**Background**

Electrical cabinets in unheated rooms and outdoors collect condensation, which corrodes contacts and causes tracking. Panel builders need an enclosure hygrostat and thermostat in one unit. It must turn on a cabinet heater when the air gets too cold or too damp.

**Goals**
- Switch a resistive heater of up to 2 kW at 230 V, and feed a fan whenever heat is not called for.
- Settings from at least 5 to 50 °C and 55 to 85 %RH, readable to 3 K and 3 %RH with the power off.
- Switching points in the free air within 3 K and 5 %RH of the setting, at any heater load.
- Show which condition is calling for heat.
- Heater off if the supply fails.
- On and off the rail by hand, with no more than 60 N.
- Factory cost of at most 12 euros.

**Constraints**
- 30,000 a year.
- Rail EN 60715 TH35-7.5: 35 ±0.3 mm wide, lips 1 mm thick.
- At most 70 mm wide, 90 mm high, 45 mm deep and 150 g.
- Supply 110 to 230 V, 50/60 Hz; −25 to +55 °C.
- Wires enter from below, up to 2.5 mm² solid. Terminals to IEC 60999-1, including a 50 N pull.
- IP20, double insulated, no earth. A tool is needed to open it or change a setting.
- A setting withstands 15 N and 0.25 N·m from a screwdriver; the face withstands a 40 N thumb.
- We are a controls maker with a toolroom, plastics moulding, presswork, board assembly, printing and electrical test. Suppliers cover springs, turned parts, castings, cable and catalogue components.

# The design

**What the cabinet asks for**

A 2 kW heater at 230 V draws 2000 / 230 = 8.7 A, so I size the contact path for 10 A. That current heats the same box that must measure the air, and this conflict shapes the layout more than strength does.

The mechanical loads are a 50 N wire pull, a 40 N thumb on the face, and a screwdriver giving 15 N and 0.25 N·m on a setting.

**One relay, and heat only when energised**

Heater and fan never run together, so one changeover relay serves both. The heater is on the make contact, so a dead supply leaves it off. Two relays would add cost and coil heat. The connections are then line, neutral, heater, fan and common: five terminals.

One comparator calls when the air is colder than set, another when it is damper. Either one pulls in the relay. Feedback gives 2 K and 4 %RH between on and off.

A mains transformer for the low-voltage side weighs some 70 g, which would take a 100 g unit past the 150 g limit. A single winding would not cover 110 to 230 V either. I buy a small insulated converter rated −40 to +85 °C.

**A flat board, with the sensor in its own corner**

An upright board behind a narrow front would save rail width. At the brief's limits, 45 mm deep and 90 mm high, it gets about 37 × 86 mm, or 3,200 mm². My placement needs about 3,700 mm² with its mains gaps, so upright means two boards and a connector. One board of 53.6 × 71 mm lies flat, parallel to the rail. The program leaves out its relay, converter, sensor and LEDs.

The sensor sits at the bottom right, where cool air enters, on a tongue of board 7.5 mm wide. A partition in both shells closes that corner off. It has three slots in the floor, three in the face and three notches in the edge. The rest of the case vents through its own slots.

**Dials that read without power**

Buttons and a display cost more and go blank with the supply. I use two potentiometers with dials. The scales run 0 to 60 °C and 50 to 90 %RH over 240°. At the 9.7 mm tick radius, 3 K is 12°, or 2.0 mm, which reads easily against a 1 mm pointer.

Ticks alone do not tell 10 °C from 20 °C, so each has its figure printed beside it, and °C or %RH stands in the gap below the scale. On the temperature ring, tick and dot leave 3.4 − 0.3 − 0.55 = 2.5 mm between them. Two digits 1.6 mm high and 1.9 mm wide fit there, set along the ring. The program draws no ink.

Each knob lies 0.1 mm below the top of its scale ring and has only a screwdriver slot, so a brushing hand does not shift it. Its skirt rests on the cover, which takes the push. A lug meets a stop in the cover at each end of 265°. At 0.25 N·m and a mean radius of 4.5 mm, the lug sees 250 / 4.5 = 56 N. The potentiometer has no stops to break, and its 330° track covers the full turn.

Separate lamps would need windows and light guides. Instead the knobs are translucent red polycarbonate, and each stem reaches down into a hollow rotor, above an LED on the board. The knob is the light guide, which serves the cost aim.

**Five wires in, five screws in front**

I require 4 mm between mains poles. At 5.08 mm pitch the 1.3 mm pin holes are only 3.8 mm apart, before any copper. At 7.62 mm they are 6.3 mm apart, so I buy a five-pole block of that pitch.

Each wire enters a funnel tapering from 4.2 to 3.6 mm, which ends 0.2 mm before the block's wider, chamfered mouth. The funnels are part of the base. The screws are reached through 4.6 mm bores in the face.

**Hanging on the rail**

Two fixed hooks, each 12 mm wide, hang over the upper lip with 1.6 mm of reach. They carry the weight and the wire pull directly. The pull acts 11 mm in front of the rail, so it also tips the unit: 50 × 11 / 35 = 16 N over both hooks. With the pull itself, their 2 mm uprights see (50 × 0.5 + 16 × 1.8) / 16 = 3.4 MPa in bending, or about twice that when the outermost wire loads one hook alone.

For the lower lip, a tongue moulded into the base would save two pieces. It would stay bent for years and creep, and the grip would fade. I use a sliding acetal latch with a stainless spring of 2.4 N/mm. On a 35 mm rail the spring is 4.8 mm compressed and presses with 11.5 N.

Off the rail, barbs stop the latch in its guides. If they stopped it at 34.7 mm, the narrowest rail would get no grip. I allow ±0.15 mm in the base and ±0.08 mm in the latch, and at 55 °C the case opens by another 0.06 mm, 0.29 mm in all. The barbs therefore stop the latch at 34.4 mm. Its lead-in ramp must still catch a 35.3 mm rail. With 1 mm of reach behind the lip, so long a ramp could take 75 N to press on, so the latch reaches 0.7 mm.

A pull tab would have to stick out among the wires. Instead, the fitter lifts the case 1.6 mm until the hooks clear, then tilts the top forward. On the widest rail this takes 2.4 × 6.7 = 16 N plus the unit's weight of 1 N. The latch then moves 2.5 of its 2.8 mm.

**Shells that close without screws**

Screws and inserts cost assembly time, so the shells snap together. The hooks stand on the base's floor and catch four tabs of the cover from inside. Squeezing the case pushes the tabs further onto the hooks. Only a screwdriver through four windows in the back frees them.

Each hook is 1.3 mm thick and 8.3 mm long, and bends 0.75 mm. The strain is 1.5 × 1.3 × 0.75 / 8.3² = 2.1 %, against about 2.5 % that handbooks allow PC-ABS for a single joining. For frequent use they allow some 1.5 %, so the number of openings the hooks survive is to be tested, and a longer hook is the remedy if it is too few.

The longest vent slot is about 45 mm. A thumb covers about five slats, each 1.3 mm wide and 2 mm thick, so each takes 8 N. Over 45 mm that gives 8 × 45 / 8 / 0.88 = 51 MPa, about the yield of the plastic. A rib under the slats halves the span to 22 mm and the stress to 25 MPa.

**Materials and tools at 30,000 a year**

At this volume every plastic piece is injection moulded. Shells and rings are flame-retardant PC-ABS, which is cheaper than polycarbonate and does not swell in damp air as polyamide does. Only the knobs need clear resin.

Walls are about 2 mm, with 0.5° draft on most faces. In the base, one slide forms the wire entries and the latch's grooves, and two more form the rail hooks. This keeps the floor closed under the mains copper. The cover needs two slides, for the windows in its tabs. The board is 1.6 mm FR4 with 70 µm copper.

**Putting it together**

1. Solder, test and trim the board with its rotors at mid-scale.
2. Lay the spring in the base and slide the latch in until it clicks.
3. Drop the board over its two pegs.
4. Snap on the cover, whose ribs hold the board down.
5. Push in the knobs at mid-scale. One flat on the stem allows one position only.
6. Snap on the scale rings, which trap the knobs.
7. Test switching, lamps and insulation.

**Checked against the brief**

- Heater 2 kW: path sized for 10 A; temperature rise to be tested. Fan output: met by the changeover contact.
- Setting ranges: met, 0 to 60 °C and 50 to 90 %RH. Reading: met, with 2.0 mm for 3 K and 3.0 mm for 3 %RH, and a printed figure at every tick.
- Switching points at any load: missed. I estimate the sensor runs 2 K warm after long heating at 1 A and up to 7 K at 10 A. A warm sensor also reads too dry: at 2 K warm, air of 70 %RH reads about 62 %RH, already outside the 5 %RH. The heater starts on time but stops early and cycles. Loads below 1 A are to be tested. Before release the sensor must move out of the case into a small vented probe on a lead, hung in the cabinet's free air away from the unit and the heater. This adds a piece, a lead entry and cost, and the probe's insulation from the mains has to be worked out. The model still has the sensor's vented corner in the case, and lacks the probe and its lead entry.
- Calling condition shown: one glowing knob for each; brightness to be tested.
- Heater off on supply failure: met, unless the contact has welded. This is no safety limiter, and the heater needs its own cut-out.
- Hand force: removal met at 17 N. Fitting is estimated at 20 to 50 N, for friction of 0.15 to 0.3, to be tested.
- Cost: not costed; parts, moulding and assembly must be priced against the 12 euros before release. One relay, knobs as light guides, a screwless case and moulded-in wire entries serve it.
- Rail: fits 34.7 to 35.3 mm, with slots of 1.15 mm for the 1 mm lips. At 34.7 mm the latch stands 0.3 mm off its barbs and presses with 2.4 × 4.5 = 10.8 N; the grip there is to be tested.
- Size: met, 60 wide, 77.5 high and 37.9 mm deep. Mass: met, about 100 g.
- Supply and temperature range: parts chosen for them; to be tested.
- Wires: entries sized for 2.5 mm². IEC 60999-1 rests on the bought block, whose certificate must be obtained from the supplier. A 50 N pull loads the board's two pegs until the terminal block, 0.2 mm away, bears on the wall around the wire entries. Pegs, clamps and solder joints are to be tested.
- IP20: met; the widest round opening is 4.6 mm and no slot is wider than 1.6 mm, against a limit of 12.5 mm.
- Double insulation: floor closed under the mains copper, and plastic knobs; creepage and clearance from mains to low-voltage copper are to be worked out in the board layout, and dielectric strength to be tested.
- Tool to open and to set: met.
- Screwdriver on a setting: met by calculation, about 25 MPa in the lug, where polycarbonate yields at some 60 MPa. The 15 N push puts 15 / 48 = 0.3 MPa on the skirt's seat.
- Thumb: slats calculated at 25 MPa; the middle of the rib is to be tested.

Two trade-offs remain. Only wiper friction holds a setting, and a faulty unit is exchanged whole.

design.py (build123d, millimetres) builds the pieces and their assembly, and ends with product, the parts list, where each made piece names the folder of its shop programs. Its other words: bodies: what moves as one, the first standing still; joins: how the copies of a body hold; joints: a tree, each at 0 in the pose drawn; holds_by: the pair that keeps a setting, or hand, or load; stops: copies that meet at the end of a range; springs: their two ends; order: each copy with the way it comes from, and how far; show: about six seconds of the product at work; stands: false if it is held, hung or bolted down; mounted: what a wall, door or bench holds; yearly: how many are made in a year; spec: the ratings, loads, sizes and flows of such a product; tools: tool points with their payload.

FILE: design.py
"""Enclosure hygrostat and thermostat for a 35 mm rail."""
from math import cos, radians, sin, sqrt, tan

from build123d import *


# Case
WIDTH, LENGTH, CORNER, WALL, DRAFT = 60, 76, 1.5, 2, 0.5
BACK, SEAM, FACE, PANEL = 3.4, 16.9, 34.4, 35.9  # heights over the rail hooks
FLOOR, CEILING = BACK + WALL, FACE - WALL
EDGE_CHAMFER, SEAM_CHAMFER = 0.9, 0.3
LIP, LIP_HIGH, INSIDE_R = 0.9, 1.5, 0.5
FIT, PLAY, CATCH_PLAY = 0.1, 0.2, 0.15  # a side, on what sits and on what runs; behind a snap's catch
PANEL_R, PANEL_FRONT, PANEL_SLOPE = 12.1, -23.4, 18
FACET_AT, FACET_LONG, FACET_DEEP = -5.9, 4.2, 0.1  # along the panel's flank, from the humidity dial

# Vents
VENT, VENT_ANGLE, VENT_PITCH = 1.3, 35, 3.2  # pitch along y
VENT_X, VENT_BACK, VENT_FRONT, VENT_CORNER, VENT_DIAL_R = 25.7, 34.8, -19.1, -22, 16.8  # where the slots end
REAR_ROW, PANEL_ROW, CORNER_ROW = 49.6, 20.2, -32.7  # where each field's first slot crosses x = 0
REAR_VENTS, PANEL_VENTS, BLANK_ROWS, CORNER_VENTS, BACK_NOTCHES = 8, 6, 2, 3, 9
SPINE_X, SPINE_FROM, SPINE_FOOT = -7.5, -25, 26  # rib under the slats
NOTCH_IN, NOTCH_DEEP = 2.2, 6.9
NOTCH_LEFT, NOTCH_RIGHT, NOTCH_BACK, NOTCH_BACK_PITCH = 29.5, -12.9, -23.8, 4.6

# Terminals
POLES, POLE_PITCH, POLE_X, POLE_Y = 5, 7.62, -7.5, -30.7
POLE_SPAN = (POLES - 1) * POLE_PITCH
WIRE_Z, WIRE_D, WIRE_TAPER, DRIVER_D, TROUGH = 13.9, 4.2, 5, 4.6, 5.4
PLATE_W, PLATE_H, PLATE_R, PLATE_PROUD = 40.4, 12.4, 2, 1.5
BLOCK_DEEP, BLOCK_HIGH, MOUTH, MOUTH_LEAD, SCREW_D, SCREW_PITCH, SCREW_LONG = 10.2, 14, 3.2, 0.6, 3, 0.5, 6

# Dials: humidity, temperature
DIAL_X = 16.7
DIALS = [(DIAL_X, -4.2), (DIAL_X, 21.2)]
SWEEP, SCALE_SWEEP, TRACK_SWEEP = 265, 240, 330  # between the stops, between the end ticks, the potentiometer's track
POINTER = 90 - SWEEP / 2  # the clockwise end
RING_D, RING_TOP_D, RING_BORE, RING_HIGH, RING_RIM = 22.4, 17.2, 15.5, 2, 0.7
TICK_R, TICK_LONG, TICK_W, TICK_DEEP, DOT_D = 9.7, 1.6, 0.6, 0.2, 1.1
KNOB_D, KNOB_TOP = 15.2, PANEL + RING_HIGH - FIT
SLOT_LONG, SLOT_W, SLOT_DEEP, POINTER_W, POINTER_DEEP = 5, 1.4, 1.5, 1, 0.6
FLANGE_D, FLANGE_TOP, FLANGE_THICK, GATE_FLAT, LUG = 16.3, -2.1, 1.2, 0.5, 1.8
WELL_D, WELL_FLOOR, WELL_FOOT, WELL_HOLE = 16.7, PANEL - 5.5, PANEL - 7, 12.6
LEG_W, LEG_T, LEG_R, LEG_LONG, BARB = 5, 1.1, 10, PANEL - WELL_FOOT + CATCH_PLAY, 0.5  # 0.75 free to the flange
KEY_W, KEY_R, KEY_DEEP = 6.6, 11.2, 1
STEM_D, STEM_FLAT, STEM_LEAD = 4, 1, 1.2  # the rotor's D hole, its flat from the axis

# Board and what stands on it
BOARD_W, BOARD_L, BOARD_T, BOARD_Z = 53.6, 71, 1.6, FLOOR + 3
BOARD_TOP = BOARD_Z + BOARD_T
DRIVER_FOOT = BOARD_TOP + BLOCK_HIGH + 0.5
PEGS, PEG_D, PEG_HOLE, PIN_D, PIN_HOLE, PIN_LONG = [(17, 32), (12, -16)], 2.5, 2.7, 1.1, 1.3, 3
CLAMPS = [(-26.7, -14), (-26.7, 33), (26.7, 33)]
RIB, REST, CLAMP_W = 1.4, 1.2, 2.5
PARTITION_X, PARTITION_KNEE = 13.7, -20.6  # walls in the sensor's corner
TONGUE_LEFT, TONGUE_RIGHT = 17.5, 25  # carries the sensor, clear of the load copper
INLET_AT, INLET_LONG, INLET_PITCH, INLETS = (20.5, -28.5), 12, 3, 3
POT, POT_LIFT, POT_HIGH, ROTOR_D = 14, 1.5, 6.3, 8
POT_PINS = [(5, 7.5), (0, -7.5), (-5, 7.5)]  # anticlockwise end, wiper, clockwise end

# Snaps: hooks on the base's floor catch the cover's tabs from inside, so a squeeze drives them deeper
SNAP_X, SNAP_Y, SNAP_Z = 27.5, 23, SEAM - 3.2  # the tabs' inner face; the catch
TAB_W, TAB_T, TAB_BAR, TAB_LEAD = 9.6, 1.2, 2, 0.4
SNAP_W, SNAP_T, SNAP_BARB, SNAP_HEAD, SNAP_NOTCH = 4.4, 1.3, 0.75, 2.6, 1.4

# Foot for a rail EN 60715 TH35-7.5: it hangs on two hooks, and the latch presses on the rail's lower edge
RAIL_W, RAIL_Y, RAIL_SLOT, RAIL_GRIP = 35, 4, 1.15, 0.6  # the barbs stop the latch 0.3 short of the narrowest rail
HOOK_Y, LATCH_Y = RAIL_Y + RAIL_W / 2, RAIL_Y - RAIL_W / 2 + RAIL_GRIP
HOOK_X, HOOK_W, HOOK_REACH = 20, 12, 1.6
LATCH_REACH, LATCH_RAMP, LATCH_TRAVEL, LATCH_HEAD, LATCH_LONG = 0.7, 1.9, 2.8, 2.5, 20.3
LATCH_ARM, LATCH_SLIT, LATCH_BARB, BARB_RAKE = 13, 1.3, 0.9, 20
HEAD_W, LATCH_W, LEDGE_W, GUIDE_W, LEDGE_Z = 32, 8.6, 14.2, 18.6, 1.5
GUIDE_FROM, GUIDE_TO = LATCH_HEAD + LATCH_TRAVEL, 17.3
SPRING_D, SPRING_WIRE, SPRING_FITTED, SPRING_FREE, SPRING_Z = 4, 0.6, 12.8, 17, 3.1
SPRING_Y = LATCH_Y - LATCH_HEAD - SPRING_FITTED
CHANNEL = SPRING_D + PLAY

ON = (Align.CENTER, Align.CENTER, Align.MIN)
UNDER = (Align.CENTER, Align.CENTER, Align.MAX)


def level(z):
    return Plane.XY.offset(z)


def poles():
    return GridLocations(POLE_PITCH, 0, POLES, 1)


def snaps(x):
    return GridLocations(2 * x, 2 * SNAP_Y, 2, 2)


def outline(inset=0):
    return RectangleRounded(WIDTH - 2 * inset, LENGTH - 2 * inset, max(CORNER - inset, 0.7))


def panel_outline(inset=0):
    """The raised panel wraps both dials and runs off along the vents to the left edge."""
    r, slope, left, front = PANEL_R - inset, tan(radians(VENT_ANGLE)), inset - DIAL_X - PANEL_R, PANEL_FRONT + inset
    low, high = DIALS[0][1] - r / cos(radians(VENT_ANGLE)), DIALS[1][1] + r / cos(radians(VENT_ANGLE))
    with BuildSketch(mode=Mode.PRIVATE) as panel:
        Polygon((left, front), (DIAL_X + (front - low) / slope, front), (DIAL_X + r, low + r * slope),
                (DIAL_X + r, high + r * slope), (left, high + (left - DIAL_X) * slope), align=None)
        fillet(panel.vertices().group_by(Axis.X)[-1], r)
    return panel.sketch


def vent_ends():
    """The two end centres of every diagonal slot."""
    a = radians(VENT_ANGLE)

    def before(dial, row):
        off = (dial[1] - row) * cos(a) - dial[0] * sin(a)
        return dial[0] + off * sin(a) - sqrt(VENT_DIAL_R**2 - off**2) * cos(a)

    def rows(first, count, skip=0):
        return [first - (skip + n) * VENT_PITCH for n in range(count)]

    spans = [(row, -VENT_X, (VENT_BACK - row) / tan(a)) for row in rows(REAR_ROW, REAR_VENTS)]
    spans += [(row, -VENT_X, before(DIALS[1], row)) for row in rows(PANEL_ROW, PANEL_VENTS)]
    spans += [(row, (VENT_FRONT - row) / tan(a), before(DIALS[0], row))
              for row in rows(PANEL_ROW, PANEL_VENTS, PANEL_VENTS + BLANK_ROWS)]
    spans += [(row, (VENT_CORNER - row) / tan(a), VENT_X) for row in rows(CORNER_ROW, CORNER_VENTS)]
    return [[Vector(x, row + x * tan(a)) for x in ends] for row, *ends in spans]


def cover_room():
    with BuildPart() as room:
        with BuildSketch(level(SEAM - LIP_HIGH)):
            outline(WALL)
        extrude(amount=CEILING - SEAM + LIP_HIGH, taper=DRAFT)
        fillet(room.edges().group_by(Axis.Z)[-1], INSIDE_R)
        with BuildSketch(level(CEILING)):
            add(panel_outline(WALL))
        extrude(amount=PANEL - FACE, taper=PANEL_SLOPE)
        fillet(room.edges().group_by(Axis.Z)[-1], INSIDE_R)
    return room.part


def well_outline(wall=0):
    """A bore that guides the knob, and a groove for each leg of the ring."""
    with BuildSketch(mode=Mode.PRIVATE) as well:
        Circle(LEG_R + FIT + wall)
        Rectangle(LEG_W + 2 * (FIT + wall), 2 * RING_D, mode=Mode.INTERSECT)
        Circle(WELL_D / 2 + wall)
    return well.sketch


def partition_outline(thick, inset):
    """The wall round the sensor's corner, which has its own vents. It ends inset from the case's outside."""
    with BuildSketch(mode=Mode.PRIVATE) as partition:
        with BuildLine():
            side = Line((PARTITION_X, -LENGTH), (PARTITION_X, PARTITION_KNEE))
            PolarLine(side @ 1, WIDTH, VENT_ANGLE)
            offset(amount=thick / 2)
        make_face()
        Rectangle(WIDTH - 2 * inset, LENGTH - 2 * inset, mode=Mode.INTERSECT)
    return partition.sketch


def cover_hollows():
    """Edge notches, dial wells, and the trough with its five screwdriver bores."""
    notches = [Location((-WIDTH / 2, NOTCH_LEFT - n * VENT_PITCH)) for n in range(REAR_VENTS)]
    notches += [Location((WIDTH / 2, NOTCH_RIGHT - n * VENT_PITCH)) for n in range(CORNER_VENTS)]
    notches += [Location((NOTCH_BACK + n * NOTCH_BACK_PITCH, LENGTH / 2), 90) for n in range(BACK_NOTCHES)]
    with BuildPart() as hollows:
        with BuildSketch(level(FACE)):
            with Locations(*notches):
                SlotCenterToCenter(2 * NOTCH_IN, VENT + 0.1)
        extrude(amount=-NOTCH_DEEP, taper=1)
        fillet(hollows.edges().group_by(Axis.Z)[0], 0.5)
        with BuildSketch(level(FACE)):
            with Locations((POLE_X, POLE_Y)):
                SlotCenterToCenter(POLE_SPAN, TROUGH)
                Rectangle(WIDTH, TROUGH, align=(Align.CENTER, Align.MIN), mode=Mode.SUBTRACT)
        revolve(axis=Axis((0, POLE_Y, FACE), (1, 0, 0)), revolution_arc=180)
        with BuildSketch(level(FACE)):
            with Locations((POLE_X, POLE_Y)), poles():
                Circle(DRIVER_D / 2)
        extrude(amount=DRIVER_FOOT - FACE, taper=DRAFT)
        with BuildSketch(level(PANEL)):
            with Locations(*DIALS):
                add(well_outline())
        extrude(amount=WELL_FOOT - PANEL, taper=DRAFT)
    return hollows.part


def tab_windows():
    with BuildPart() as windows:
        with Locations((0, 0, SNAP_Z - CATCH_PLAY)), snaps(SNAP_X + TAB_T):
            Box(2 * TAB_T, SNAP_W + 2 * PLAY, SNAP_HEAD + 0.5, align=ON)
    return windows.part


def make_cover():
    with BuildPart() as cover:
        with BuildSketch(level(SEAM)):
            outline()
        extrude(amount=FACE - SEAM, taper=DRAFT)
        chamfer(cover.edges().group_by(Axis.Z)[-1], EDGE_CHAMFER)
        with BuildSketch(level(FACE)):
            add(panel_outline())
        extrude(amount=PANEL - FACE, taper=PANEL_SLOPE)
        fillet(cover.edges().group_by(Axis.Z)[-1], 0.3)
        with BuildSketch(Location((*DIALS[0], FACE), VENT_ANGLE)):  # shallow facet in the panel's flank
            with Locations((FACET_AT, FACET_DEEP - PANEL_R)):
                Rectangle(FACET_LONG, WALL, align=(Align.CENTER, Align.MAX))
        extrude(amount=PANEL - FACE, taper=-PANEL_SLOPE, mode=Mode.SUBTRACT)
        with BuildSketch(level(SEAM)):  # locating lip
            outline(WALL - LIP)
        extrude(amount=-LIP_HIGH, taper=DRAFT)
        add(cover_room(), mode=Mode.SUBTRACT)
        with BuildSketch(Plane.XZ.offset(LENGTH / 2)):  # notch over the wire entry plate
            with Locations((POLE_X, WIRE_Z)):
                RectangleRounded(PLATE_W + 2 * FIT, PLATE_H + 2 * FIT, PLATE_R)
        extrude(amount=-WALL - FIT, mode=Mode.SUBTRACT)

        with BuildSketch(level(FACE)):  # walls of the dial wells
            with Locations(*DIALS):
                add(well_outline(RIB))
        extrude(amount=WELL_FOOT - FACE, taper=DRAFT)
        with BuildSketch(level(CEILING)):  # trough floor and screwdriver guides
            with Locations((POLE_X, POLE_Y)):
                SlotCenterToCenter(POLE_SPAN, TROUGH + 3)
        extrude(amount=-WALL, taper=PANEL_SLOPE)
        with BuildSketch(level(CEILING)):
            with Locations((POLE_X, POLE_Y)), poles():
                Circle(DRIVER_D / 2 + 1)
        extrude(amount=DRIVER_FOOT - CEILING, taper=DRAFT)
        with BuildSketch(level(PANEL - WALL)):  # ribs that keep the board down, and the sensor's partition
            with Locations(*CLAMPS):
                Rectangle(CLAMP_W, RIB)
            add(partition_outline(RIB, WALL))
        extrude(amount=BOARD_TOP + FIT - PANEL + WALL, taper=DRAFT)
        with BuildSketch(level(PANEL - WALL)):  # webs that tie them to the walls
            with Locations(*CLAMPS):
                Rectangle(CLAMP_W + 0.8, RIB)
            add(partition_outline(RIB, WALL - 0.5))
        extrude(amount=SEAM - LIP_HIGH - PANEL + WALL, taper=DRAFT)
        with BuildSketch(level(SEAM)) as tabs:  # four snap tabs and their roots
            with snaps(SNAP_X + TAB_T / 2):
                Rectangle(TAB_T, TAB_W)
        extrude(amount=SNAP_Z - CATCH_PLAY - TAB_BAR - SEAM, taper=DRAFT)
        tips = cover.edges(Select.LAST).group_by(Axis.Z)[0].group_by(Axis.X)
        chamfer(tips[0] + tips[-1], TAB_LEAD)
        with BuildSketch(level(SEAM)):
            add(tabs.sketch_local)
        extrude(amount=CEILING - SEAM, taper=-DRAFT)
        add(tab_windows(), mode=Mode.SUBTRACT)

        add(cover_hollows(), mode=Mode.SUBTRACT)
        with BuildSketch(*[Location((x, y, WELL_FOOT)) for x, y in DIALS]):  # knob seats with end stops
            Circle(WELL_D / 2 + 0.5)
            Circle(WELL_HOLE / 2, mode=Mode.SUBTRACT)
            with GridLocations(0, KNOB_D + LEG_W, 1, 2):
                Rectangle(LEG_W + 2 * FIT, LEG_W, mode=Mode.SUBTRACT)
            apex = Vector(0, -LUG / 2 / cos(radians(POINTER)))
            flank = Vector(WELL_HOLE / 2, 0)
            Polygon(apex, apex + flank.rotate(Axis.Z, POINTER + SWEEP), (-3, -7), (3, -7), apex + flank.rotate(Axis.Z, POINTER), align=None)
            Circle(STEM_D / 2 + 1, mode=Mode.SUBTRACT)
        extrude(amount=WELL_FLOOR - WELL_FOOT)
        with BuildSketch(level(PANEL)):  # keyways, whose corners peep from under the rings
            with Locations(*DIALS):
                Rectangle(KEY_W, KEY_R, align=(Align.CENTER, Align.MAX))
        extrude(amount=-KEY_DEEP, mode=Mode.SUBTRACT)
        with BuildSketch(level(PANEL)):
            for start, end in vent_ends():
                SlotCenterPoint((start + end) / 2, end, VENT)
        extrude(amount=CEILING - PANEL, taper=1, mode=Mode.SUBTRACT)
        with BuildPart():  # spine that bears a thumb on the slats
            with BuildSketch(level(PANEL)):
                with Locations((SPINE_X, SPINE_FROM)):
                    Rectangle(RIB, LENGTH, align=(Align.CENTER, Align.MIN))
            extrude(amount=SPINE_FOOT - PANEL, taper=DRAFT)
            with Locations((0, 0, INSIDE_R)):
                add(cover_room(), mode=Mode.INTERSECT)
    return cover.part


def guide_grooves():
    """The room for the latch's ledges. It is open toward -y, and the floor over it is shut under the mains copper."""
    with BuildPart() as grooves:
        with BuildSketch(Plane.XZ.offset(GUIDE_FROM - LATCH_Y)):
            with Locations((0, LEDGE_Z - CATCH_PLAY)):
                Rectangle(LEDGE_W + 2 * CATCH_PLAY, BACK, align=(Align.CENTER, Align.MIN))
        extrude(amount=LENGTH, taper=-DRAFT)
        split(bisect_by=level(BACK), keep=Keep.BOTTOM)
        Box(LATCH_W, 3 * LENGTH, BACK, align=ON, mode=Mode.SUBTRACT)
    return grooves.part


def latch_guides():
    """Two lipped rails. Their far ends are raked, so that the spring draws the latch's barbs further in."""
    with BuildPart() as guides:
        with BuildSketch(Location((0, LATCH_Y, BACK))):
            inner, edge, outer = LATCH_W / 2 + PLAY, LEDGE_W / 2, GUIDE_W / 2
            Polygon((inner, -GUIDE_FROM), (inner, -GUIDE_TO), (edge, -GUIDE_TO),
                    (outer, (outer - edge) * tan(radians(BARB_RAKE)) - GUIDE_TO), (outer, -GUIDE_FROM), align=None)
            mirror(about=Plane.YZ)
        extrude(amount=-BACK, taper=DRAFT)
        add(guide_grooves(), mode=Mode.SUBTRACT)
    return guides.part


def snap_hooks():
    with BuildPart() as hooks:
        with BuildSketch(Plane.XZ):
            back, tip, top = SNAP_X - PLAY - SNAP_T, SNAP_X + SNAP_BARB, SNAP_Z + SNAP_HEAD
            Polygon((back - INSIDE_R, FLOOR), (tip, FLOOR), (tip, SNAP_Z + 0.5), (SNAP_X - 0.4, top), (back + FIT, top),
                    (back, FLOOR + INSIDE_R), align=None)
            mirror(about=Plane.YZ)
        extrude(amount=LENGTH / 2, both=True)
        with BuildSketch(level(FLOOR)):
            with snaps(SNAP_X):
                Rectangle(SNAP_W, SNAP_W)
        extrude(amount=top - FLOOR, taper=DRAFT, mode=Mode.INTERSECT)
    return hooks.part


def snap_windows():
    """They leave the barbs standing on the snap hooks; through them a screwdriver frees the cover."""
    with BuildPart() as windows:
        with BuildSketch(level(BACK)):
            with snaps(SNAP_X + TAB_T / 2):
                Rectangle(TAB_T + 2 * PLAY, SNAP_W + 2 * PLAY)
        extrude(amount=SNAP_Z - BACK, taper=DRAFT)
    return windows.part


def wire_holes():
    with BuildPart() as holes:
        with BuildSketch(Plane.XZ.offset(LENGTH / 2 + PLATE_PROUD)):
            with Locations((POLE_X, WIRE_Z)), poles():
                Circle(WIRE_D / 2)
        extrude(amount=-PLATE_PROUD - WALL - FIT, taper=WIRE_TAPER)
    return holes.part


def make_base():
    with BuildPart() as base:
        with BuildSketch(level(SEAM)):
            outline()
        extrude(amount=BACK - SEAM, taper=DRAFT)
        fillet(base.edges().group_by(Axis.Z)[0], 0.5)
        chamfer(base.edges().group_by(Axis.Z)[-1], SEAM_CHAMFER)
        with BuildSketch(level(SEAM)):
            outline(WALL)
        extrude(amount=FLOOR - SEAM, taper=DRAFT, mode=Mode.SUBTRACT)
        fillet(base.edges(Select.LAST).group_by(Axis.Z)[0], INSIDE_R)
        with BuildSketch(level(SEAM)):  # rebate for the cover's lip
            outline(WALL - LIP - FIT)
        extrude(amount=-LIP_HIGH - PLAY, taper=DRAFT, mode=Mode.SUBTRACT)

        with BuildSketch(Plane.XZ.offset(LENGTH / 2 - WALL)):  # wire entry plate, whose five funnels reach the terminal block
            with Locations((POLE_X, WIRE_Z)):
                RectangleRounded(PLATE_W, PLATE_H, PLATE_R)
        extrude(amount=WALL + PLATE_PROUD, taper=2)
        add(wire_holes(), mode=Mode.SUBTRACT)
        fillet(base.faces().sort_by(Axis.Y)[0].outer_wire().edges(), 0.7)
        fillet([edge for hole in base.faces().sort_by(Axis.Y)[0].inner_wires() for edge in hole.edges()], 0.3)
        with BuildSketch(level(WIRE_Z + PLATE_H / 2)):  # coring between the funnels
            with Locations((POLE_X, WALL - LENGTH / 2)), GridLocations(POLE_PITCH, 0, POLES - 1, 1):
                Rectangle(WALL, WALL + 0.8)
        extrude(amount=BOARD_TOP - WIRE_Z - PLATE_H / 2, taper=DRAFT, mode=Mode.SUBTRACT)
        with BuildSketch(level(SEAM)):  # pockets that back the cover's tabs, and the snap hooks
            with snaps(SNAP_X + TAB_T / 2):
                Rectangle(TAB_T + 2 * FIT, TAB_W + 2 * PLAY)
        extrude(amount=SNAP_Z - TAB_BAR - 0.5 - SEAM, taper=DRAFT, mode=Mode.SUBTRACT)
        add(snap_hooks())
        add(snap_windows(), mode=Mode.SUBTRACT)

        with BuildSketch(level(FLOOR)):  # board rests, clear of the mains copper, and the partition's foot
            with Locations(*CLAMPS):
                Rectangle(CLAMP_W + 1, REST)
            with Locations((POLE_X, WALL - LENGTH / 2)), GridLocations(POLE_PITCH, 0, POLES - 1, 1):
                Rectangle(REST, 3)
            with Locations((WALL - WIDTH / 2, POLE_Y)):
                Rectangle(CLAMP_W, REST, align=(Align.MIN, Align.CENTER))
            with Locations(*PEGS):
                Rectangle(REST, 2 * PEG_D)
            add(partition_outline(REST, WALL - 0.5))
        extrude(amount=BOARD_Z - FLOOR, taper=DRAFT)
        with BuildSketch(level(FLOOR)):
            with Locations(*PEGS):
                Circle(PEG_D / 2)
        extrude(amount=BOARD_TOP + 1 - FLOOR, taper=1)
        with BuildSketch(level(BACK)):  # air inlets behind the sensor
            with Locations(INLET_AT), GridLocations(INLET_PITCH, 0, INLETS, 1):
                SlotOverall(INLET_LONG, VENT, rotation=90)
        extrude(amount=WALL, taper=1, mode=Mode.SUBTRACT)

        with BuildSketch(Plane.YZ.offset(HOOK_X), Plane.YZ.offset(-HOOK_X)):  # rail hooks
            tip, top = HOOK_Y - HOOK_REACH, BACK - RAIL_SLOT
            Polygon((tip, 0), (HOOK_Y + WALL - 0.2, 0), (HOOK_Y + WALL, BACK), (HOOK_Y, BACK), (HOOK_Y, top), (tip + 0.4, top),
                    (tip, top - 0.4), align=None)
        extrude(amount=HOOK_W / 2, both=True)
        add(latch_guides())
        with BuildSketch(Plane.XZ.offset(RIB - SPRING_Y)):  # closed bed and abutment of the spring
            with Locations((0, SPRING_Z)):
                Circle(CHANNEL / 2 + RIB)
            Rectangle(WIDTH, 2 * FLOOR, mode=Mode.SUBTRACT)
        extrude(amount=-SPRING_FREE - 2 * RIB)
        with Locations((0, SPRING_Y + SPRING_FREE / 2, SPRING_Z)):
            Cylinder(CHANNEL / 2, SPRING_FREE, rotation=(90, 0, 0), mode=Mode.SUBTRACT)
        with Locations((0, SPRING_Y - WALL / 2, BACK)):
            Box(CHANNEL - 2 * PLAY, WALL, BACK - SPRING_Z + CHANNEL / 2 - PLAY, align=UNDER)
    return base.part


def make_rail_latch():
    """Its shoulder, at y = 0, presses on the rail's lower edge; off the rail, two barbed arms keep it in the guides.
    Lifting the case by hand drives it back until the hooks clear the upper lip, and the unit tilts off forward."""
    top, nose = BACK - FIT / 2, BACK - RAIL_SLOT
    with BuildPart() as latch:
        with BuildSketch(Plane.YZ):  # head; its lead-in ramp takes a rail of 35.3
            Polygon((-LATCH_HEAD, 0), (LATCH_REACH - LATCH_RAMP, 0), (LATCH_REACH, nose - PLAY), (LATCH_REACH, nose), (0, nose),
                    (0, top), (-LATCH_HEAD, top), align=None)
        extrude(amount=HEAD_W / 2, both=True)
        with Locations((0, -(LATCH_LONG + LATCH_HEAD) / 2)):
            Box(LATCH_W, LATCH_LONG - LATCH_HEAD, top, align=ON)
        with BuildSketch(level(LEDGE_Z)):
            side, edge = LATCH_W / 2, LEDGE_W / 2
            Polygon((side, -LATCH_HEAD), (side, -LATCH_LONG), (edge - PLAY, -LATCH_LONG), (edge + LATCH_BARB, -GUIDE_TO - 0.4),
                    (edge + LATCH_BARB, LATCH_BARB * tan(radians(BARB_RAKE)) - GUIDE_TO), (edge, -GUIDE_TO), (edge, -LATCH_HEAD), align=None)
            with Locations((side + LATCH_SLIT / 2, -LATCH_LONG)):
                SlotOverall(2 * LATCH_ARM, LATCH_SLIT, rotation=90, mode=Mode.SUBTRACT)
            mirror(about=Plane.YZ)
        extrude(amount=top - LEDGE_Z)
        with Locations((0, -(LATCH_LONG + LATCH_HEAD) / 2, SPRING_Z)):  # spring channel; the abutment enters at its open end
            Box(CHANNEL, LATCH_LONG - LATCH_HEAD, CHANNEL, mode=Mode.SUBTRACT)
    return latch.part


def make_latch_spring():
    with BuildPart() as spring:
        Cylinder(SPRING_D / 2, SPRING_FITTED, align=ON)
        Hole(SPRING_D / 2 - SPRING_WIRE)
    return spring.part


def scale_ring(steps):
    """A conical bezel with a tick at every ten units and a dot between. It snaps into its well and traps the knob."""
    bore, rim, crown, inside = RING_BORE / 2, RING_D / 2, RING_TOP_D / 2, LEG_R - LEG_T
    first, step = 90 - SCALE_SWEEP / 2, SCALE_SWEEP / steps
    with BuildPart() as ring:
        with BuildSketch(Plane.XZ):  # two barbed legs
            Polygon((inside, 0), (inside + 0.07, -LEG_LONG - 2), (LEG_R - PLAY, -LEG_LONG - 2), (LEG_R + BARB, -LEG_LONG - 0.5),
                    (LEG_R + BARB, -LEG_LONG), (LEG_R, -LEG_LONG), (LEG_R, 0), align=None)
        revolve()
        with BuildSketch():
            Rectangle(LEG_W, RING_D)
        extrude(amount=-LEG_LONG - 2, taper=DRAFT, mode=Mode.INTERSECT)
        with BuildSketch():  # key
            Rectangle(KEY_W - 2 * FIT, KEY_R - 0.6, align=(Align.CENTER, Align.MAX))
            Circle(inside, mode=Mode.SUBTRACT)
        extrude(amount=PLAY - KEY_DEEP)
        with BuildSketch(Plane.XZ) as section:
            Polygon((bore, 0), (rim, 0), (rim, RING_RIM), (crown, RING_HIGH), (bore, RING_HIGH), align=None)
            fillet(section.vertices().filter_by(lambda v: v.Y > 0), 0.3)
        revolve()
        with BuildPart(mode=Mode.SUBTRACT):
            with BuildSketch():
                with PolarLocations(TICK_R, steps + 1, first, SCALE_SWEEP + step):
                    Rectangle(TICK_LONG, TICK_W)
                with PolarLocations(TICK_R, steps, first + step / 2, SCALE_SWEEP):
                    Circle(DOT_D / 2)
            extrude(amount=RING_HIGH)
            with BuildSketch(Plane.XZ):
                Polygon((crown, 0), (rim, 0), (rim, RING_RIM - TICK_DEEP), (crown, RING_HIGH - TICK_DEEP), align=None)
            revolve(mode=Mode.SUBTRACT)
    return ring.part


def make_humidity_ring():
    return scale_ring(4)  # 50 to 90 %RH


def make_temperature_ring():
    return scale_ring(6)  # 0 to 60 deg C


def stem_outline(inset=0):
    with BuildSketch(mode=Mode.PRIVATE) as stem:
        Circle(STEM_D / 2 - inset)
        with Locations((0, STEM_FLAT - inset)):
            Rectangle(STEM_D, STEM_D, align=(Align.CENTER, Align.MIN), mode=Mode.SUBTRACT)
    return stem.sketch


def make_knob():
    """Face at z = 0, pointer along x. The stem turns the potentiometer and pipes up the light of the LED under it."""
    seat, tip = WELL_FLOOR - KNOB_TOP, BOARD_TOP + POT_LIFT + PLAY - KNOB_TOP
    with BuildPart() as knob:
        Cylinder(KNOB_D / 2, -FLANGE_TOP, align=UNDER)
        fillet(knob.edges().group_by(Axis.Z)[-1], 0.3)
        with BuildSketch(Plane.XZ):  # flange, and the skirt that stands in the well
            r, under = KNOB_D / 2, FLANGE_TOP - FLANGE_THICK
            Polygon((r - 1.3, FLANGE_TOP), (r - 1.2, seat), (r - 0.1, seat), (r, under), (FLANGE_D / 2, under),
                    (FLANGE_D / 2, FLANGE_TOP), align=None)
        revolve()
        fillet(knob.edges().filter_by(lambda edge: edge.is_closed).sort_by(SortBy.RADIUS)[0], INSIDE_R)
        with Locations((-FLANGE_D / 2, 0, FLANGE_TOP)):  # flat that keeps the gate's stub off the well
            Box(2 * GATE_FLAT, FLANGE_D, FLANGE_THICK, align=UNDER, mode=Mode.SUBTRACT)
        with BuildSketch(level(FLANGE_TOP)):  # floor of the slot
            SlotOverall(SLOT_LONG + 3, SLOT_W + 3)
        extrude(amount=-0.7, taper=30)
        with BuildSketch(level(tip + STEM_LEAD)) as stem:  # stem with one flat and a pointed lead-in
            add(stem_outline(FIT))
        extrude(amount=FLANGE_TOP - tip - STEM_LEAD, taper=-DRAFT)
        extrude(stem.sketch, amount=-STEM_LEAD, taper=35)
        with BuildSketch(level(FLANGE_TOP)):  # stop lug
            Rectangle(WELL_HOLE / 2 - 0.3, LUG + FIT, align=(Align.MIN, Align.CENTER))
        extrude(amount=WELL_FOOT - KNOB_TOP - FLANGE_TOP, taper=DRAFT)
        with BuildSketch(level(FLANGE_TOP)):  # web that ties it to the skirt
            Rectangle(r - 1, LUG + FIT, align=(Align.MIN, Align.CENTER))
        extrude(amount=seat + PLAY - FLANGE_TOP, taper=DRAFT)
        with BuildSketch():  # slot for a blade 0.8 x 4, ISO 2380
            RectangleRounded(SLOT_LONG, SLOT_W, 0.5)
        extrude(amount=-SLOT_DEEP, taper=2, mode=Mode.SUBTRACT)
        with BuildSketch():  # pointer
            Rectangle(KNOB_D, POINTER_W, align=(Align.MIN, Align.CENTER))
        extrude(amount=-POINTER_DEEP, mode=Mode.SUBTRACT)
    return knob.part


def board_outline():
    """Notched for the snap hooks, and cut away in the sensor's corner but for a tongue."""
    x, y, cut = BOARD_W / 2, BOARD_L / 2, PARTITION_X + 1

    def by_partition(at):
        return at, PARTITION_KNEE - 1 + (at - PARTITION_X) * tan(radians(VENT_ANGLE))

    with BuildSketch(mode=Mode.PRIVATE) as board:
        Polygon((-x, -y), (cut, -y), by_partition(cut), by_partition(TONGUE_LEFT), (TONGUE_LEFT, -y), (TONGUE_RIGHT, -y),
                by_partition(TONGUE_RIGHT), by_partition(x), (x, y), (-x, y), align=None)
        with snaps(x):
            Rectangle(2 * SNAP_NOTCH, SNAP_W + SNAP_NOTCH, mode=Mode.SUBTRACT)
        fillet(board.vertices(), 0.6)
    return board.sketch


def make_circuit_board():
    with BuildPart() as board:
        with BuildSketch():
            add(board_outline())
            with Locations(*PEGS):
                Circle(PEG_HOLE / 2, mode=Mode.SUBTRACT)
            with Locations((POLE_X, POLE_Y)), poles():
                Circle(PIN_HOLE / 2, mode=Mode.SUBTRACT)
            with Locations(*DIALS), Locations(*POT_PINS):
                Circle(PIN_HOLE / 2, mode=Mode.SUBTRACT)
        extrude(amount=BOARD_T)
    return board.part


def make_terminal_block():
    """Five screw clamps for 2.5 mm2, IEC 60999-1."""
    with BuildPart() as block:
        Box(POLES * POLE_PITCH, BLOCK_DEEP, BLOCK_HIGH, align=ON)
        chamfer(block.edges().filter_by(Axis.X).group_by(Axis.Z)[-1], 1.5)
        with Locations((0, -2, WIRE_Z - BOARD_TOP)), poles():
            Box(MOUTH + 0.4, BLOCK_DEEP, MOUTH, mode=Mode.SUBTRACT)
        chamfer([edge for mouth in block.faces().sort_by(Axis.Y)[0].inner_wires() for edge in mouth.edges()], MOUTH_LEAD)
        with Locations((0, 0, BLOCK_HIGH)), poles():
            CounterBoreHole(SCREW_D / 2, 2.2, 5.9, depth=BLOCK_HIGH + BOARD_TOP - WIRE_Z)
        with poles():
            Cylinder(PIN_D / 2, PIN_LONG, align=UNDER)
    return block.part


def make_terminal_screw():
    with BuildPart() as screw:
        Cylinder(SCREW_D / 2, SCREW_LONG, align=UNDER)
        Cylinder(2.1, 2, align=ON)
        with Locations((0, 0, 2)):
            Box(5, 0.8, 1, align=UNDER, mode=Mode.SUBTRACT)
    return screw.part


def make_potentiometer():
    with BuildPart() as pot:
        with BuildSketch(level(POT_LIFT)):
            RectangleRounded(POT, POT, 1)
            Circle(ROTOR_D / 2 + 0.05, mode=Mode.SUBTRACT)
        extrude(amount=POT_HIGH - POT_LIFT)
        with Locations(*POT_PINS):
            Box(2, 1.2, POT_LIFT + 1, align=ON)
            Cylinder(PIN_D / 2, PIN_LONG, align=UNDER)
    return pot.part


def make_potentiometer_rotor():
    with BuildPart() as rotor:
        with BuildSketch(level(POT_LIFT)):
            Circle(ROTOR_D / 2)
            add(stem_outline(), mode=Mode.SUBTRACT)
        extrude(amount=POT_HIGH - POT_LIFT)
        chamfer(rotor.faces().sort_by(Axis.Z)[-1].inner_wires()[0].edges(), 0.3)
    return rotor.part


SCREWS = [(POLE_X - POLE_SPAN / 2 + n * POLE_PITCH, POLE_Y, WIRE_Z + MOUTH / 2 + SCREW_LONG) for n in range(POLES)]

if __name__ == "__main__":
    knob, pot, rotor, screw = make_knob(), make_potentiometer(), make_potentiometer_rotor(), make_terminal_screw()
    assembly = Compound(children=[
        Location() * make_base(),  # Base-1
        Location() * make_cover(),  # Cover-1
        Location((0, LATCH_Y, 0)) * make_rail_latch(),  # Rail latch-1
        Location((0, SPRING_Y, SPRING_Z), (-90, 0, 0)) * make_latch_spring(),  # Latch spring-1
        Location((0, 0, BOARD_Z)) * make_circuit_board(),  # Circuit board-1
        Location((POLE_X, POLE_Y, BOARD_TOP)) * make_terminal_block(),  # Terminal block-1
        *[Location(at) * screw for at in SCREWS],  # Terminal screw
        *[Location((x, y, BOARD_TOP)) * pot for x, y in DIALS],  # Potentiometer
        *[Location((x, y, BOARD_TOP), POINTER) * rotor for x, y in DIALS],  # Potentiometer rotor
        *[Location((x, y, KNOB_TOP), POINTER) * knob for x, y in DIALS],  # Knob
        Location((*DIALS[0], PANEL)) * make_humidity_ring(),  # Humidity ring-1
        Location((*DIALS[1], PANEL)) * make_temperature_ring(),  # Temperature ring-1
    ])

TERMINAL = "PCB screw terminal block, 5 poles, 7.62 pitch, 2.5 mm2, 400 V 16 A"
TRIMMER = f"potentiometer 14 mm, 10k linear, hollow D rotor without end stops, {TRACK_SWEEP} deg track, 15 mNm friction"
UP, DOWN = [0, 0, 1], [0, 0, -1]
CHANNELS = {1: "humidity", 2: "temperature"}

product = {
    "name": "Enclosure hygrostat and thermostat",
    "yearly": 30000,
    "pieces": {
        "Base": {"folder": "base", "material": "PC-ABS V0", "finish": "#e0e1e6 plastic"},
        "Cover": {"folder": "cover", "material": "PC-ABS V0", "finish": "#e0e1e6 plastic"},
        "Rail latch": {"folder": "rail_latch", "material": "acetal (POM)", "finish": "#e0e1e6 plastic"},
        "Latch spring": {"folder": "latch_spring", "material": "stainless steel 304", "finish": "stainless steel"},
        "Circuit board": {"folder": "circuit_board", "material": "FR4"},
        "Knob": {"folder": "knob", "material": "PC V0", "finish": "#a5101f translucent plastic"},
        "Humidity ring": {"folder": "humidity_ring", "material": "PC-ABS V0", "finish": "#f0f0ee plastic"},
        "Temperature ring": {"folder": "temperature_ring", "material": "PC-ABS V0", "finish": "#f0f0ee plastic"},
        "Terminal block": {"bought": TERMINAL, "finish": "dark grey plastic", "grams": 9, "threads": [
            {"male": False, "d": SCREW_D, "pitch": SCREW_PITCH, "from": [x - POLE_X, 0, z - BOARD_TOP - MOUTH - PLAY],
             "to": [x - POLE_X, 0, z - BOARD_TOP - SCREW_LONG]} for x, _, z in SCREWS]},
        "Terminal screw": {"bought": TERMINAL, "finish": "zinc steel", "grams": 0.5, "threads": [
            {"male": True, "d": SCREW_D, "pitch": SCREW_PITCH, "from": [0, 0, 0], "to": [0, 0, -SCREW_LONG]}]},
        "Potentiometer": {"bought": TRIMMER, "finish": "black plastic", "grams": 1.5},
        "Potentiometer rotor": {"bought": TRIMMER, "finish": "white plastic", "grams": 0.3},
    },
    "bodies": {
        "case": ["Base-1"],
        "latch": ["Rail latch-1"],
        **{f"{name} knob": [f"Knob-{n}", f"Potentiometer rotor-{n}"] for n, name in CHANNELS.items()},
        **{f"screw {n}": [f"Terminal screw-{n}"] for n in range(1, POLES + 1)},
    },
    "joins": [
        ["Base-1", "Cover-1", "snap"],  # the base's hooks bend; the cover's tabs stay stiff in their pockets
        ["Rail latch-1", "Base-1", "snap"],  # its barbs only keep it in the guides, where it still slides
        ["Humidity ring-1", "Cover-1", "snap"],
        ["Temperature ring-1", "Cover-1", "snap"],
        *[[part, "Circuit board-1", "solder"] for part in ("Terminal block-1", "Potentiometer-1", "Potentiometer-2")],
    ],
    "joints": [
        *[{"name": name, "type": "hinge", "on": "case", "moves": f"{name} knob", "at": [*DIALS[n - 1], PANEL], "axis": UP,
           "range": [0, SWEEP], "holds_by": [f"Potentiometer rotor-{n}", f"Potentiometer-{n}"]} for n, name in CHANNELS.items()],
        {"name": "latch", "type": "slide", "on": "case", "moves": "latch", "at": [0, LATCH_Y, LEDGE_Z], "axis": [0, -1, 0],
         "range": [0, LATCH_TRAVEL]},
        *[{"name": f"terminal {n}", "type": "screw", "on": "case", "moves": f"screw {n}", "at": at, "axis": DOWN, "pitch": SCREW_PITCH,
           "range": [0, 360 * MOUTH / SCREW_PITCH]} for n, at in enumerate(SCREWS, 1)],
    ],
    "stops": [
        *[{"joint": name, "at": end, "between": [f"Knob-{n}", "Cover-1"]} for n, name in CHANNELS.items() for end in (0, SWEEP)],
        *[{"joint": "latch", "at": end, "between": ["Rail latch-1", "Base-1"]} for end in (0, LATCH_TRAVEL)],
    ],
    "springs": [{"copy": "Latch spring-1", "from": ["case", [0, SPRING_Y, SPRING_Z]],
                 "to": ["latch", [0, SPRING_Y + SPRING_FITTED, SPRING_Z]]}],
    "order": [
        {"put": ["Base-1"]},
        {"put": ["Latch spring-1"], "from": DOWN, "travel": 10},
        {"put": ["Rail latch-1"], "path": [[0, GUIDE_TO + 1, 0], [0, 0, -10]]},
        {"group": "electronics", "steps": [
            {"put": ["Circuit board-1"]},
            {"put": ["Terminal block-1", *[f"Terminal screw-{n}" for n in range(1, POLES + 1)]], "from": UP, "travel": 10},
            *[{"put": [f"Potentiometer-{n}", f"Potentiometer rotor-{n}"], "from": UP, "travel": 25} for n in CHANNELS]]},
        {"put": ["@electronics"], "from": UP, "travel": 25},
        {"put": ["Cover-1"], "from": UP, "travel": 35},
        {"put": ["Knob-1", "Knob-2"], "from": UP, "travel": 30},
        {"put": ["Humidity ring-1", "Temperature ring-1"], "from": UP, "travel": 15},
    ],
    "show": [
        {"light": True, "seconds": 1},
        {"move": {"temperature": 212}, "seconds": 1.5},
        {"move": {"humidity": 162}, "seconds": 1.5},
        {"move": {"latch": LATCH_TRAVEL}, "seconds": 0.5},
        {"move": {"latch": 0, "temperature": 0, "humidity": 0}, "seconds": 1.5},
    ],
    "stands": False,
    "mounted": ["Base-1"],
    "spec": {
        # it takes 100 to 240 V, 50 or 60 Hz; 10 A is resistive, and 1 kA holds only behind the installer's 10 A fuse
        "size": [77.5, 60, 37.9], "volts": 230, "amps": 10, "hz": 50, "ka": 1, "watts_lost": 2, "ip": 20, "grams": 100,
        "loads": [{"on": "Terminal block-1", "newtons": 40, "way": DOWN}, {"on": "Knob-1", "newtons": 20, "way": DOWN},
                  {"on": "Terminal block-1", "newtons": 50, "way": [0, -1, 0]},
                  {"on": "Cover-1", "newtons": 50, "way": DOWN, "at": [SPINE_X, DIALS[1][1], FACE]},
                  {"joint": "humidity", "newton_metres": 0.3}],
        "mates": [["Base-1", "DIN foot", [0, RAIL_Y, BACK], DOWN]],
        "swap": {"pull": UP, "grip": "Cover-1", "release": "latch", "live": False, "tools": True},
    },
}
